Subject: Air shroud for our 4U server chassis

Hello,

We need an air shroud for one family of 4U servers, about 5,000 a year with spares. It is a duct, open at both ends and closed below by the motherboard, that keeps the chassis fans' air on the processors and memory. These give off about 500 W, and the air may warm by 15 °C. Near the heat sinks it can reach 70 °C. Small leaks at the edges are acceptable.

Most boards need a duct 250 mm long, and for them it must fit as delivered. Others need one end, the datum end, up to 40 mm shorter or 25 mm longer, in steps of 20 mm or less. We want a single stock item that our technicians can alter by hand.

The chassis is fixed. One side of the duct rests on a ledge 25 mm wide; a lip 3 mm above it overhangs its outer 3 mm. On the other side, 171 mm from the ledge's inner edge, is an upright face with five slots, 33 mm above the ledge. They are 9, 9.5, 13, 9.5 and 13 mm long, centred 48.5, 82.5, 116, 161 and 220.5 mm from the datum end, and take tongues up to 0.5 mm thick. Centred 2.5 mm inside the face, at each slot, is an upward hook 2 mm thick and 2 mm shorter than the slot. Heat sinks reach 80 mm above the ledge; the chassis cover is 120 mm above it.

The shroud is swapped without tools and lifts out upwards. No screws or loose metal, please, and it must not conduct. It has to stay down with the cover off and the fans running. Since it travels fitted and hangs partly on those slots, keep it under 80 g. The flame class is UL 94 V-0, or VTM-0 for thin material.

Regards

---

**What the chassis fixes**

The chassis settles much of the section. One wall stands at the ledge's inner edge, with a 25 mm flange lying outward on the ledge. The other side ends at the slotted face, 33 mm higher. The hooks sit 2.5 mm inside that face, so the second flange needs some width for openings round them. I give it 9 mm, which leaves 171 − 9 = 162 mm of roof. With the ledge-side wall 94 mm high, the slot-side wall is 94 − 33 = 61 mm.

The air load is small. Carrying 500 W at a 15 °C rise takes 500 / (1.2 × 1,005 × 15) = 0.028 m³/s, and through 162 × 94 mm that is about 2 m/s. The real loads are hands: fitting, freeing and altering the length.

**A folded film**

A moulded channel is the obvious alternative. At a 1.2 mm wall, the same 351 mm of developed width and 250 mm of length weigh 351 × 250 × 1.2 × 0.0012 = 126 g, against a limit of 80 g. Aluminium sheet conducts. A folded plastic film is light, and its edge can itself be the tongue that enters the slots. They admit 0.5 mm, so I use 0.5 mm, the stiffest film that fits.

Rigid PVC film is good to only about 60 °C. Polypropylene creases well, but at about 1,400 MPa it is much softer than polycarbonate at 2,300 MPa, and this duct has little stiffness to spare. I choose black flame-retardant polycarbonate, which lasts at about 120 °C.

**One end that changes length**

One long sheet with strips to tear off would cover every board, but each standard unit would then need tearing before use. Instead the sheet is 250 mm long, with three 16 mm tear strips at the datum end, and a separate band nests outside them. Tearing gives 234, 218 and 202 mm. Riveting the band 16 or 32 mm further out gives 266 and 282 mm. At full reach two rivet rows must still overlap, so the band is 32 + 32 = 64 mm long.

Glue or welding would stop the band from moving, so I use stock 2.5 mm push rivets in V-0 nylon, which a fingernail can release. Both layers have four rows of 13 holes at the strip pitch, and the two end rows carry 26 rivets. The tear lines match in both layers, so a strip comes off with its rivets in it. A lengthwise perforation 30 mm down the slot-side wall lets the corner of a strip be torn out alone.

The tabs must survive the tearing, because the slots never move. A knife cut 52 mm down the slot-side wall therefore parts the strips from the tabbed flange, and the band stops there too. Left whole, that flange would still stand 39 mm beyond the duct with all three strips gone, and its side would miss the 40 mm cut. So it and the 9 mm of wall above it have tear lines of their own, 16, 32 and 41 mm from the datum end. The last is 3.5 mm short of the first window.

The layers slide over each other as they fold: 0.5 mm between their middles × 45° in radians = 0.39 mm from spread to square. The band's holes are 2.6 mm, so that the rivet's legs catch behind them, and the shroud's are 3 mm. That gives 0.25 + 0.05 = 0.3 mm of play each way. The band's wall holes stand 0.2 mm out when spread, which shares the slide between the two ends of travel.

**Creases that keep their angle**

Bending plain film into a fold takes 60 MPa × 250 × 0.5² / 4 = 940 N mm. I slit each wall crease, leaving a 1.5 mm tie in every 16 mm. Shroud and band together then have 22 ties, or 33 mm, and need 60 × 33 × 0.5² / 4 = 124 N mm, which fingers can pinch. Flange ties are 4 mm, so the wall creases give first.

A warm jig sets the walls at 80°, not 90°, so that in the chassis they press lightly outward, by about 0.1 N on my estimate. The price is a crowned roof. If the roof took the whole 10° at each edge, it would rise 162 × 0.175 / 4 = 7 mm. More spring costs more crown, so I stop there.

**Holding on without screws**

Five tabs, 5 mm long and tapered 1 mm a side, enter the slots. Each is 2.5 mm narrower than its slot at the root, which leaves room for the 1.2 mm root corners. The flange's edge between the tabs is the stop. A 2.8 mm wide window behind each tab takes the hook. The jig sets this flange at 95°, so that the tabs catch in their slots when lifted.

To release the shroud, the technician lifts the windows off the hooks and flexes the wall 8° inward. That draws the tabs back 61 × sin 8° = 8.5 mm, clear of their 5 mm engagement. Flexing the other wall 2° moves its flange 3.3 mm, out from under the lip.

**Cutting, folding and riveting**

At 5,000 a year each blank takes one stroke of a steel-rule die: outline, holes, windows, slits and perforations. This asks for one thickness, and I round the corners of the reliefs and tabs. Our die has no creasing rule, which is why the creases are slit. It also carries at most 600 perforating teeth; at 2.5 mm pitch the shroud needs 426. The folds are then set in the jig, straight and parallel, the tightest at 0.5 mm inside radius. The two layers' folds share centres so that they nest.

For assembly, the band lies in a nest and the shroud is lowered into it. The ten roof rivets go in from inside, then six in each wall and four in the ledge flange. Each body goes in with its legs shut, and its pin is then pressed home. I draw the shroud on its roof with the walls spread to 45° and 52°, as it lies when someone reaches in to move the rivets. The ledge side is on the left.

**Check against the brief**

- **Lengths:** met, 202 to 282 mm in 16 mm steps, with 250 mm as delivered. At the shortest, the tabbed flange stands 48 − 41 = 7 mm beyond the duct, which still clears the 40 mm cut by 1 mm.
- **Ledge and lip:** met. At the datum end, two layers on rivet heads make 1.0 + 1.3 = 2.3 mm under the 3 mm lip.
- **Slots and hooks:** met in plan at nominal sizes, but not shown in thickness, with no room for film that runs over 0.5 mm. The fit needs trying in a chassis.
- **Heat sinks at 80 mm:** met, with 94 − 1.3 = 92.7 mm under the rivet heads.
- **Cover at 120 mm:** met at rest. 94 + 4 for rivet tips + 7 of crown + 1.3 for the heads under the flange = 106 mm. I estimate that the roof bows about 4 mm per 10 Pa of duct pressure, so it would touch the cover at roughly 35 Pa. To be tested with the fans; above that pressure the roof needs a stiffening fold.
- **Mass:** met. (351 × 250 + 333 × 64) × 0.5 × 0.0012 = 65 g; the rivets and cut-outs roughly cancel.
- **No tools, screws or metal:** met.
- **Lifting out upwards:** to be tested in a chassis, since the windows must come off the hooks while the tabs are still in their slots. The buyer must first give the hooks' height.
- **Non-conducting, 70 °C:** met by the materials, the film lasting at about 120 °C. Whether the creases keep their set at 70 °C isn't shown; warm ageing of samples must settle the jig's angles.
- **Flame class:** met by the grades of film and rivet, subject to their certificates, the film's at 0.5 mm. Plain nylon 6/6 is usually only V-2, so the rivets are ordered in a V-0 grade.
- **Staying down:** to be tested. I estimate that the tabs hold 4.5 to 6 N of lift. The load is the duct's pressure on 162 × 250 mm of roof, so I need the fans' pressure.
- **Travelling fitted:** not shown. A 3 mm slip inward frees the ledge flange from the lip, against only about 0.1 N of spring.
- **500 W at a 15 °C rise:** to be tested. As delivered, the unused rivet holes and the perforations together open about 2% of the section.

Some weak spots remain:

- The walls' spring is too light to resist a knock from the side; the hooks have to do that on one side, and on the other the ledge flange still needs a catch.
- At 0.5 mm the film is the thickest that the slots take and, doubled, the thinnest stack that the rivets grip, which leaves no tolerance. Before release this needs film of 0.5 mm at most and a rivet that also grips under 1 mm.
- Only 1.1 mm of film lies between each window and the flange's edge, and it carries the tab. The windows' sharp corners have yet to be rounded.
- The four rivet heads under the ledge flange leave a small leak.
- Tearing is permanent, and after two strips the rest of the band is loose and comes off.
- At full extension, a gap 9 mm high and 41 mm long is left above the tabbed flange's line.
- Tearing two layers at once, and repeated pinching of the ties, both need trials on samples.

design.py (build123d, millimetres) builds the pieces and their assembly, and ends with product, the parts list, where each made piece names the folder of its shop programs. Its other words: joins: how the copies of a body hold; flexible: thin and springy; loops: pins that close a linkage; order: each copy with the way it comes from, and how far; show: about six seconds of the product at work; stands: false if it is held, hung or bolted down; mounted: what a wall, door or bench holds; part_of: the larger machine; limbs: a latch, tab or flap that bends as part of its piece; yearly: how many are made in a year; spec: the ratings, loads, sizes and flows of such a product; tools: tool points with their payload.

FILE: design.py
"""Air shroud for a 4U server: creased film, lying on its roof with walls and flanges spread open."""
from math import cos, radians, sin, tan

from build123d import *


# Film and folds; the widths run along the inside face, from crease to crease
T = 0.5
FOLD_R = 0.5  # the tightest fold; the two layers nest about one centre
LENGTH = 250
ROOF = 162
LEFT_WALL, LEFT_ANGLE, LEFT_FLANGE = 94, 45, 25
RIGHT_WALL, RIGHT_ANGLE, RIGHT_FLANGE = 61, 52, 9
FITTED_ANGLE = 90  # walls and flanges as they stand in the chassis
RELEASE = 8  # degrees past square, at which the tabs clear their slots

# Each crease is a hinge: it is slit but for one tie a strip, and the ties keep the angle that they are pinched to
WALL_TIE, FLANGE_TIE = 1.5, 4
KNIFE = 0.05  # a knife takes no film out: its cut is drawn as a hairline
# A jig sets the left flange square, the walls short of it, so that they press outward under a nearly flat roof,
# and the tab flange past it, so that the tabs hook in their slots; the open pose is spread from there by hand
WALL_SET, TAB_SET = 80, 95

# Flange ends: the width that is left beside each relief, and the relief's length
LEFT_STEP, LEFT_RELIEF = 9.5, 8
RIGHT_STEP, RIGHT_RELIEF = 2, 13
RIGHT_SETBACK = 9
CORNER_R = 1.2

# Tabs for the chassis maker's own slots: place along the length, width at the root.
# Hooks of the chassis catch in the windows, and the left flange lies under a lip
TABS = [(48.5, 6.5), (82.5, 7), (116, 10.5), (161, 7), (220.5, 10.5)]
TAB_LENGTH, TAB_TAPER = 5, 1
TAB_TIP = RIGHT_FLANGE + TAB_LENGTH
WINDOW_AT, WINDOW_WIDTH, WINDOW_EXTRA = 6.5, 2.8, 1.5

# Tear strips; on the right wall a perforation divides them and a cut ends them
STRIP, STRIPS = 16, 3
TEAR_LINES = [(i + 1) * STRIP for i in range(STRIPS)]
# The right flange has its own, the last where a slit of its crease ends, short of the first window
FLANGE_TEARS = [*TEAR_LINES[:-1], RIGHT_SETBACK + (STRIPS - 1) * STRIP]
STRIP_SPLIT, STRIP_END = 30, 52
PERF_PITCH, PERF_TIE = 2.5, 0.7
NICK = 0.25  # what a tooth's bevel opens

# Rivet holes, from the crease nearer the roof; on the roof, from its middle
HOLE = 3  # 0.4 larger under the heads, so that the layers can slide as they fold
HOLE_EDGE, ROOF_PITCH = 4, 31.5
LEFT_FLANGE_HOLES = [-17.5, -3.5]
LEFT_WALL_HOLES = [-82, -46, -10]
ROOF_HOLES = [i * ROOF_PITCH for i in range(-2, 3)]
RIGHT_WALL_HOLES = [10, 22, 44.5]
RIVET_ROWS = 2

# The end band is the shroud's extension, delivered pushed right in behind the strips
BAND_LENGTH = (STRIPS + 1) * STRIP
BAND_HOLE = 2.6  # the rivet's own round hole, behind which its legs spread
SLIP = 0.2  # the band's wall holes stand so far out when open, and as far in when square

# Stock nylon push rivet 2.5, grip 1 to 2, as set; a fingernail lifts its domed pin to free it
HEAD, DOME, RIM = 4.4, 0.9, 0.1
COLLAR, NAIL_GAP = 0.4, 0.2
SHANK, SHANK_LENGTH, GRIP = 2.5, 3.5, 2 * T
LEG_SPREAD, LEG_RISE, LEG_TIP, LEG_GAP = 3.3, 0.4, 2, 0.6
PIN, PIN_LENGTH, PIN_POINT = 1.3, 4, 0.3

# The inside face of each panel
LEFT_X, LEFT_Z = -ROOF / 2 - LEFT_WALL * cos(radians(LEFT_ANGLE)), LEFT_WALL * sin(radians(LEFT_ANGLE))
RIGHT_X, RIGHT_Z = ROOF / 2 + RIGHT_WALL * cos(radians(RIGHT_ANGLE)), RIGHT_WALL * sin(radians(RIGHT_ANGLE))
left_flange = Plane(Pos(LEFT_X, 0, LEFT_Z))
left_wall = Plane(Pos(-ROOF / 2) * Rot(Y=LEFT_ANGLE))
roof = Plane.XY
right_wall = Plane(Pos(ROOF / 2) * Rot(Y=-RIGHT_ANGLE))
right_flange = Plane(Pos(RIGHT_X, 0, RIGHT_Z))

# The panels that the strips cross: face, from, to, holes, and the way that the band slips there
PANELS = [
    (left_flange, -LEFT_FLANGE, 0, LEFT_FLANGE_HOLES, 0),
    (left_wall, -LEFT_WALL, 0, LEFT_WALL_HOLES, -1),
    (roof, -ROOF / 2, ROOF / 2, ROOF_HOLES, 0),
    (right_wall, 0, STRIP_END, RIGHT_WALL_HOLES, 1),
]

# The creases from left to right: the wall beside it, where it begins, its tie, and the angle that the jig sets
CREASES = [
    (left_wall, 0, FLANGE_TIE, FITTED_ANGLE),
    (left_wall, 0, WALL_TIE, WALL_SET),
    (right_wall, 0, WALL_TIE, WALL_SET),
    (right_wall, RIGHT_SETBACK, FLANGE_TIE, TAB_SET),
]


def hole_grid(holes, rows, slip):
    return [(x + slip, HOLE_EDGE + row * STRIP) for row in range(rows) for x in holes]


def slits(start, end, tie):
    """From where to where a crease is cut; both its ends are tied."""
    return [(y + tie, min(y + STRIP, end - tie)) for y in range(start, end, STRIP) if y + tie < end - tie]


def teeth(length):
    return int((length - PERF_TIE) / PERF_PITCH)


def radii(depth):
    """The four folds' radii, depth behind the inside face."""
    wall, flange = FOLD_R + depth, FOLD_R + GRIP - depth
    return [flange, wall, wall, flange]


def skin(depth):
    """The corners of the channel's section, depth behind the inside face."""
    left, right = (depth * tan(radians(angle / 2)) for angle in (LEFT_ANGLE, RIGHT_ANGLE))
    corners = [(LEFT_X - LEFT_FLANGE, LEFT_Z), (LEFT_X - left, LEFT_Z), (-ROOF / 2 - left, 0),
               (ROOF / 2 + right, 0), (RIGHT_X + right, RIGHT_Z), (RIGHT_X + TAB_TIP, RIGHT_Z)]
    return [(x, z - depth) for x, z in corners]


def section(depth):
    """One layer of film with its four folds."""
    inside, outside = skin(depth), skin(depth + T)
    with BuildSketch(Plane.XZ) as layer:
        with BuildLine():
            FilletPolyline(inside, radius=radii(depth))
            FilletPolyline(outside, radius=radii(depth + T))
            Line(inside[0], outside[0])
            Line(inside[-1], outside[-1])
        make_face()
    return layer.sketch


def pierced(blank, depth, length, hole, slip=0):
    """Creases, holes and tear lines. They lie alike in both layers, so a strip or corner tears off both at once, rivets and all."""
    with BuildPart() as layer:
        add(blank)

        # Slits along the middle of each fold
        for (x, z), (wall, start, tie, _) in zip(skin(depth + T / 2)[1:], CREASES):
            with BuildSketch(Plane((x, 0, z), x_dir=wall.y_dir, z_dir=wall.x_dir + roof.x_dir)):
                for near, far in slits(start, length, tie):
                    with Locations(((near + far) / 2, 0)):
                        Rectangle(far - near, 2 * T)
        extrude(amount=KNIFE / 2, both=True, mode=Mode.SUBTRACT)

        # Four rows of holes and three perforations across each panel
        for face, start, end, holes, way in PANELS:
            with BuildSketch(face.offset(-depth)):
                with Locations(hole_grid(holes, STRIPS + 1, way * slip)):
                    Circle(hole / 2)
                with Locations([((start + end) / 2, y) for y in TEAR_LINES]):
                    with GridLocations(PERF_PITCH, 0, teeth(end - start), 1):
                        Rectangle(PERF_PITCH - PERF_TIE, NICK)

        # Lengthwise perforation in the strips of the right wall
        with BuildSketch(right_wall.offset(-depth)):
            with Locations([(STRIP_SPLIT, y - STRIP / 2) for y in TEAR_LINES]):
                with GridLocations(0, PERF_PITCH, 1, teeth(STRIP)):
                    Rectangle(NICK, PERF_PITCH - PERF_TIE)
        extrude(amount=-T, mode=Mode.SUBTRACT)
    return layer.part


def make_shroud():
    with BuildPart() as shroud:
        extrude(section(0), amount=LENGTH, dir=(0, 1, 0))

        # Relief in the left flange
        with BuildSketch(left_flange):
            with Locations((-LEFT_STEP, LENGTH)):
                Rectangle(LEFT_FLANGE, LEFT_RELIEF, align=Align.MAX)
        extrude(amount=-T, mode=Mode.SUBTRACT)

        # The right flange is trimmed round its relief and tabs
        with BuildSketch(right_flange):
            with Locations((TAB_TIP, LENGTH)):
                Rectangle(TAB_LENGTH, LENGTH, align=Align.MAX)
                Rectangle(TAB_TIP - RIGHT_STEP, RIGHT_RELIEF, align=Align.MAX)
            for y, width in TABS:
                with Locations((RIGHT_FLANGE, y)):
                    Polygon((0, -width / 2), (TAB_LENGTH, TAB_TAPER - width / 2), (TAB_LENGTH, width / 2 - TAB_TAPER),
                            (0, width / 2), align=None, mode=Mode.SUBTRACT)
        extrude(amount=-T, mode=Mode.SUBTRACT)

        # The knife cut that parts the strips from the right flange, and that flange's short end
        with BuildSketch(right_wall):
            with Locations((STRIP_END, 0)):
                Rectangle(KNIFE, STRIPS * STRIP, align=Align.MIN)
                Rectangle(RIGHT_WALL, RIGHT_SETBACK, align=Align.MIN)
        extrude(amount=TAB_TIP, both=True, mode=Mode.SUBTRACT)

        # Round corners on reliefs and tabs
        fillet(shroud.edges().filter_by(Axis.Z).filter_by_position(Axis.Y, HOLE_EDGE, LENGTH), CORNER_R)

        # A window at the root of each tab
        with BuildSketch(right_flange):
            for y, width in TABS:
                with Locations((WINDOW_AT, y)):
                    Rectangle(WINDOW_WIDTH, width + WINDOW_EXTRA)
        extrude(amount=-T, mode=Mode.SUBTRACT)

        # Tear lines across the right flange and the wall between it and the knife cut
        for face, start, end in [(right_wall, STRIP_END, RIGHT_WALL), (right_flange, 0, RIGHT_FLANGE)]:
            with BuildSketch(face):
                with Locations([((start + end) / 2, y) for y in FLANGE_TEARS]):
                    with GridLocations(PERF_PITCH, 0, teeth(end - start), 1):
                        Rectangle(PERF_PITCH - PERF_TIE, NICK)
        extrude(amount=-T, mode=Mode.SUBTRACT)
    return pierced(shroud.part, 0, LENGTH, HOLE)


def make_band():
    """Nests outside the strips. Riveted one or two rows further out, it lengthens the duct for a deeper board;
    for a shorter one it tears off with them, and what is left after two strips is not needed."""
    with BuildPart() as band:
        extrude(section(T), amount=BAND_LENGTH, dir=(0, 1, 0))
        split(bisect_by=Plane(right_wall.from_local_coords((STRIP_END, 0)), z_dir=right_wall.x_dir), keep=Keep.BOTTOM)
    return pierced(band.part, T, BAND_LENGTH, BAND_HOLE, SLIP)


def make_rivet_body():
    """A collar on z = 0 and two legs, spread behind both layers."""
    with BuildPart() as body:
        with BuildSketch(Plane.XZ):
            Polygon((PIN / 2, COLLAR), (PIN / 2, -SHANK_LENGTH), (LEG_TIP / 2, -SHANK_LENGTH),
                    (LEG_SPREAD / 2, -GRIP - LEG_RISE), (SHANK / 2, -GRIP), (SHANK / 2, 0), (HEAD / 2, 0),
                    (HEAD / 2, COLLAR - NAIL_GAP), (SHANK / 2, COLLAR), align=None)
        revolve(axis=Axis.Z)
        Box(HEAD, LEG_GAP, SHANK_LENGTH, align=(Align.CENTER, Align.CENTER, Align.MAX), mode=Mode.SUBTRACT)
    return body.part


def make_rivet_pin():
    """Pressed down on the collar, it holds the legs apart."""
    crown, rim = (0, COLLAR + DOME), (HEAD / 2, COLLAR + RIM)
    with BuildPart() as pin:
        with BuildSketch(Plane.XZ):
            with BuildLine():
                Polyline(crown, (0, -PIN_LENGTH), (PIN / 2 - PIN_POINT, -PIN_LENGTH), (PIN / 2, PIN_POINT - PIN_LENGTH),
                         (PIN / 2, COLLAR), (HEAD / 2, COLLAR), rim)
                TangentArc(crown, rim, tangent=(1, 0))
            make_face()
        revolve(axis=Axis.Z)
    return pin.part


ROOF_Z = PIN_LENGTH
SEATS = [(face, spot) for face, _, _, holes, way in PANELS for spot in hole_grid(holes, RIVET_ROWS, way * SLIP)]

if __name__ == "__main__":
    rivet_body, rivet_pin = make_rivet_body(), make_rivet_pin()
    places = [Location((0, 0, ROOF_Z)) * face.location * Pos(spot) for face, spot in SEATS]
    assembly = Compound(children=[
        Location((0, 0, ROOF_Z)) * make_shroud(),  # Shroud-1
        Location((0, 0, ROOF_Z)) * make_band(),  # End band-1
        *[place * rivet_body for place in places],  # Rivet body
        *[place * rivet_pin for place in places],  # Rivet pin
    ])


def rivets(*faces, parts=("body", "pin")):
    """The copies of the rivets in these panels."""
    return [f"Rivet {part}-{n}" for n, (face, _) in enumerate(SEATS, 1) if face in faces for part in parts]


def wall(name, copy, side, angle, carried=()):
    """A wall hinges on its crease, from flat to a little past square."""
    near, far = side * ROOF / 2, side * (ROOF + LEFT_WALL)
    return {"name": name, "of": copy, "box": [[min(near, far), -T, -ROOF_Z], [max(near, far), LENGTH + T, LEFT_WALL]],
            "at": [near, 0, ROOF_Z], "axis": [0, -side, 0], "range": [-angle, FITTED_ANGLE + RELEASE - angle],
            "with": list(carried)}


def riveted(band, panel, face):
    """The rivets tie a wall of the band to the shroud's, so that both fold together."""
    spot = next(spot for seat, spot in SEATS if seat is face)
    return {"between": [band, panel], "at": list(face.from_local_coords(spot) + (0, 0, ROOF_Z)), "axis": list(face.z_dir)}


RIVETED = [roof, left_wall, right_wall, left_flange]
LEFT_SWING, RIGHT_SWING = FITTED_ANGLE - LEFT_ANGLE, FITTED_ANGLE - RIGHT_ANGLE
FILM = {"material": "PC V0", "finish": "#2c2c2c plastic", "flexible": True}
RIVET = {"bought": "push rivet 2.5, black nylon 6/6 V-0, grip 1 to 2", "material": "PA6", "finish": "#0c0c0c plastic"}

product = {
    "name": "Server air shroud",
    "yearly": 5000,
    "part_of": "4U server chassis",
    "stands": False,
    "mounted": ["Shroud-1"],
    "pieces": {
        "Shroud": {"folder": "shroud", **FILM},
        "End band": {"folder": "end_band", **FILM},
        "Rivet body": {**RIVET, "flexible": True},
        "Rivet pin": RIVET,
    },
    # Every rivet's legs catch behind the band; the shroud is shut in between the band and the rivets' collars
    "joins": [[body, "End band-1", "snap"] for body in rivets(*RIVETED, parts=["body"])],
    "limbs": [
        wall("left wall", "Shroud-1", -1, LEFT_ANGLE),
        wall("right wall", "Shroud-1", 1, RIGHT_ANGLE),
        wall("band left", "End band-1", -1, LEFT_ANGLE, rivets(left_wall, left_flange)),
        wall("band right", "End band-1", 1, RIGHT_ANGLE, rivets(right_wall)),
    ],
    "loops": [riveted("band left", "left wall", left_wall), riveted("band right", "right wall", right_wall)],
    "order": [
        {"put": ["End band-1"]},
        {"put": ["Shroud-1"], "from": [0, 0, 1], "travel": LEFT_WALL},
        # Each body goes in with its legs shut, and its pin is pressed home afterwards
        *[{"put": rivets(face), "from": list(face.z_dir), "travel": 2 * PIN_LENGTH} for face in RIVETED],
    ],
    # The right wall goes past square, springs out to put its tabs into their slots, and is flexed in again to free them
    "show": [
        {"move": {"left wall": LEFT_SWING, "right wall": RIGHT_SWING + RELEASE}, "seconds": 2.5},
        {"move": {"right wall": RIGHT_SWING}, "seconds": 1},
        {"move": {"right wall": RIGHT_SWING + RELEASE}, "seconds": 1},
        {"move": {"left wall": 0, "right wall": 0}, "seconds": 1.5},
    ],
    "spec": {
        "size": [None, LENGTH, None],
        "grams": 65,
        "swap": {"pull": [0, 0, -1], "grip": "Shroud-1", "release": "right wall", "tools": False},
        "air": {"in": [0, -1, 0], "watts": 500, "rise": 15, "m_s": 2},  # the heat, and which end faces the fans
    },
}
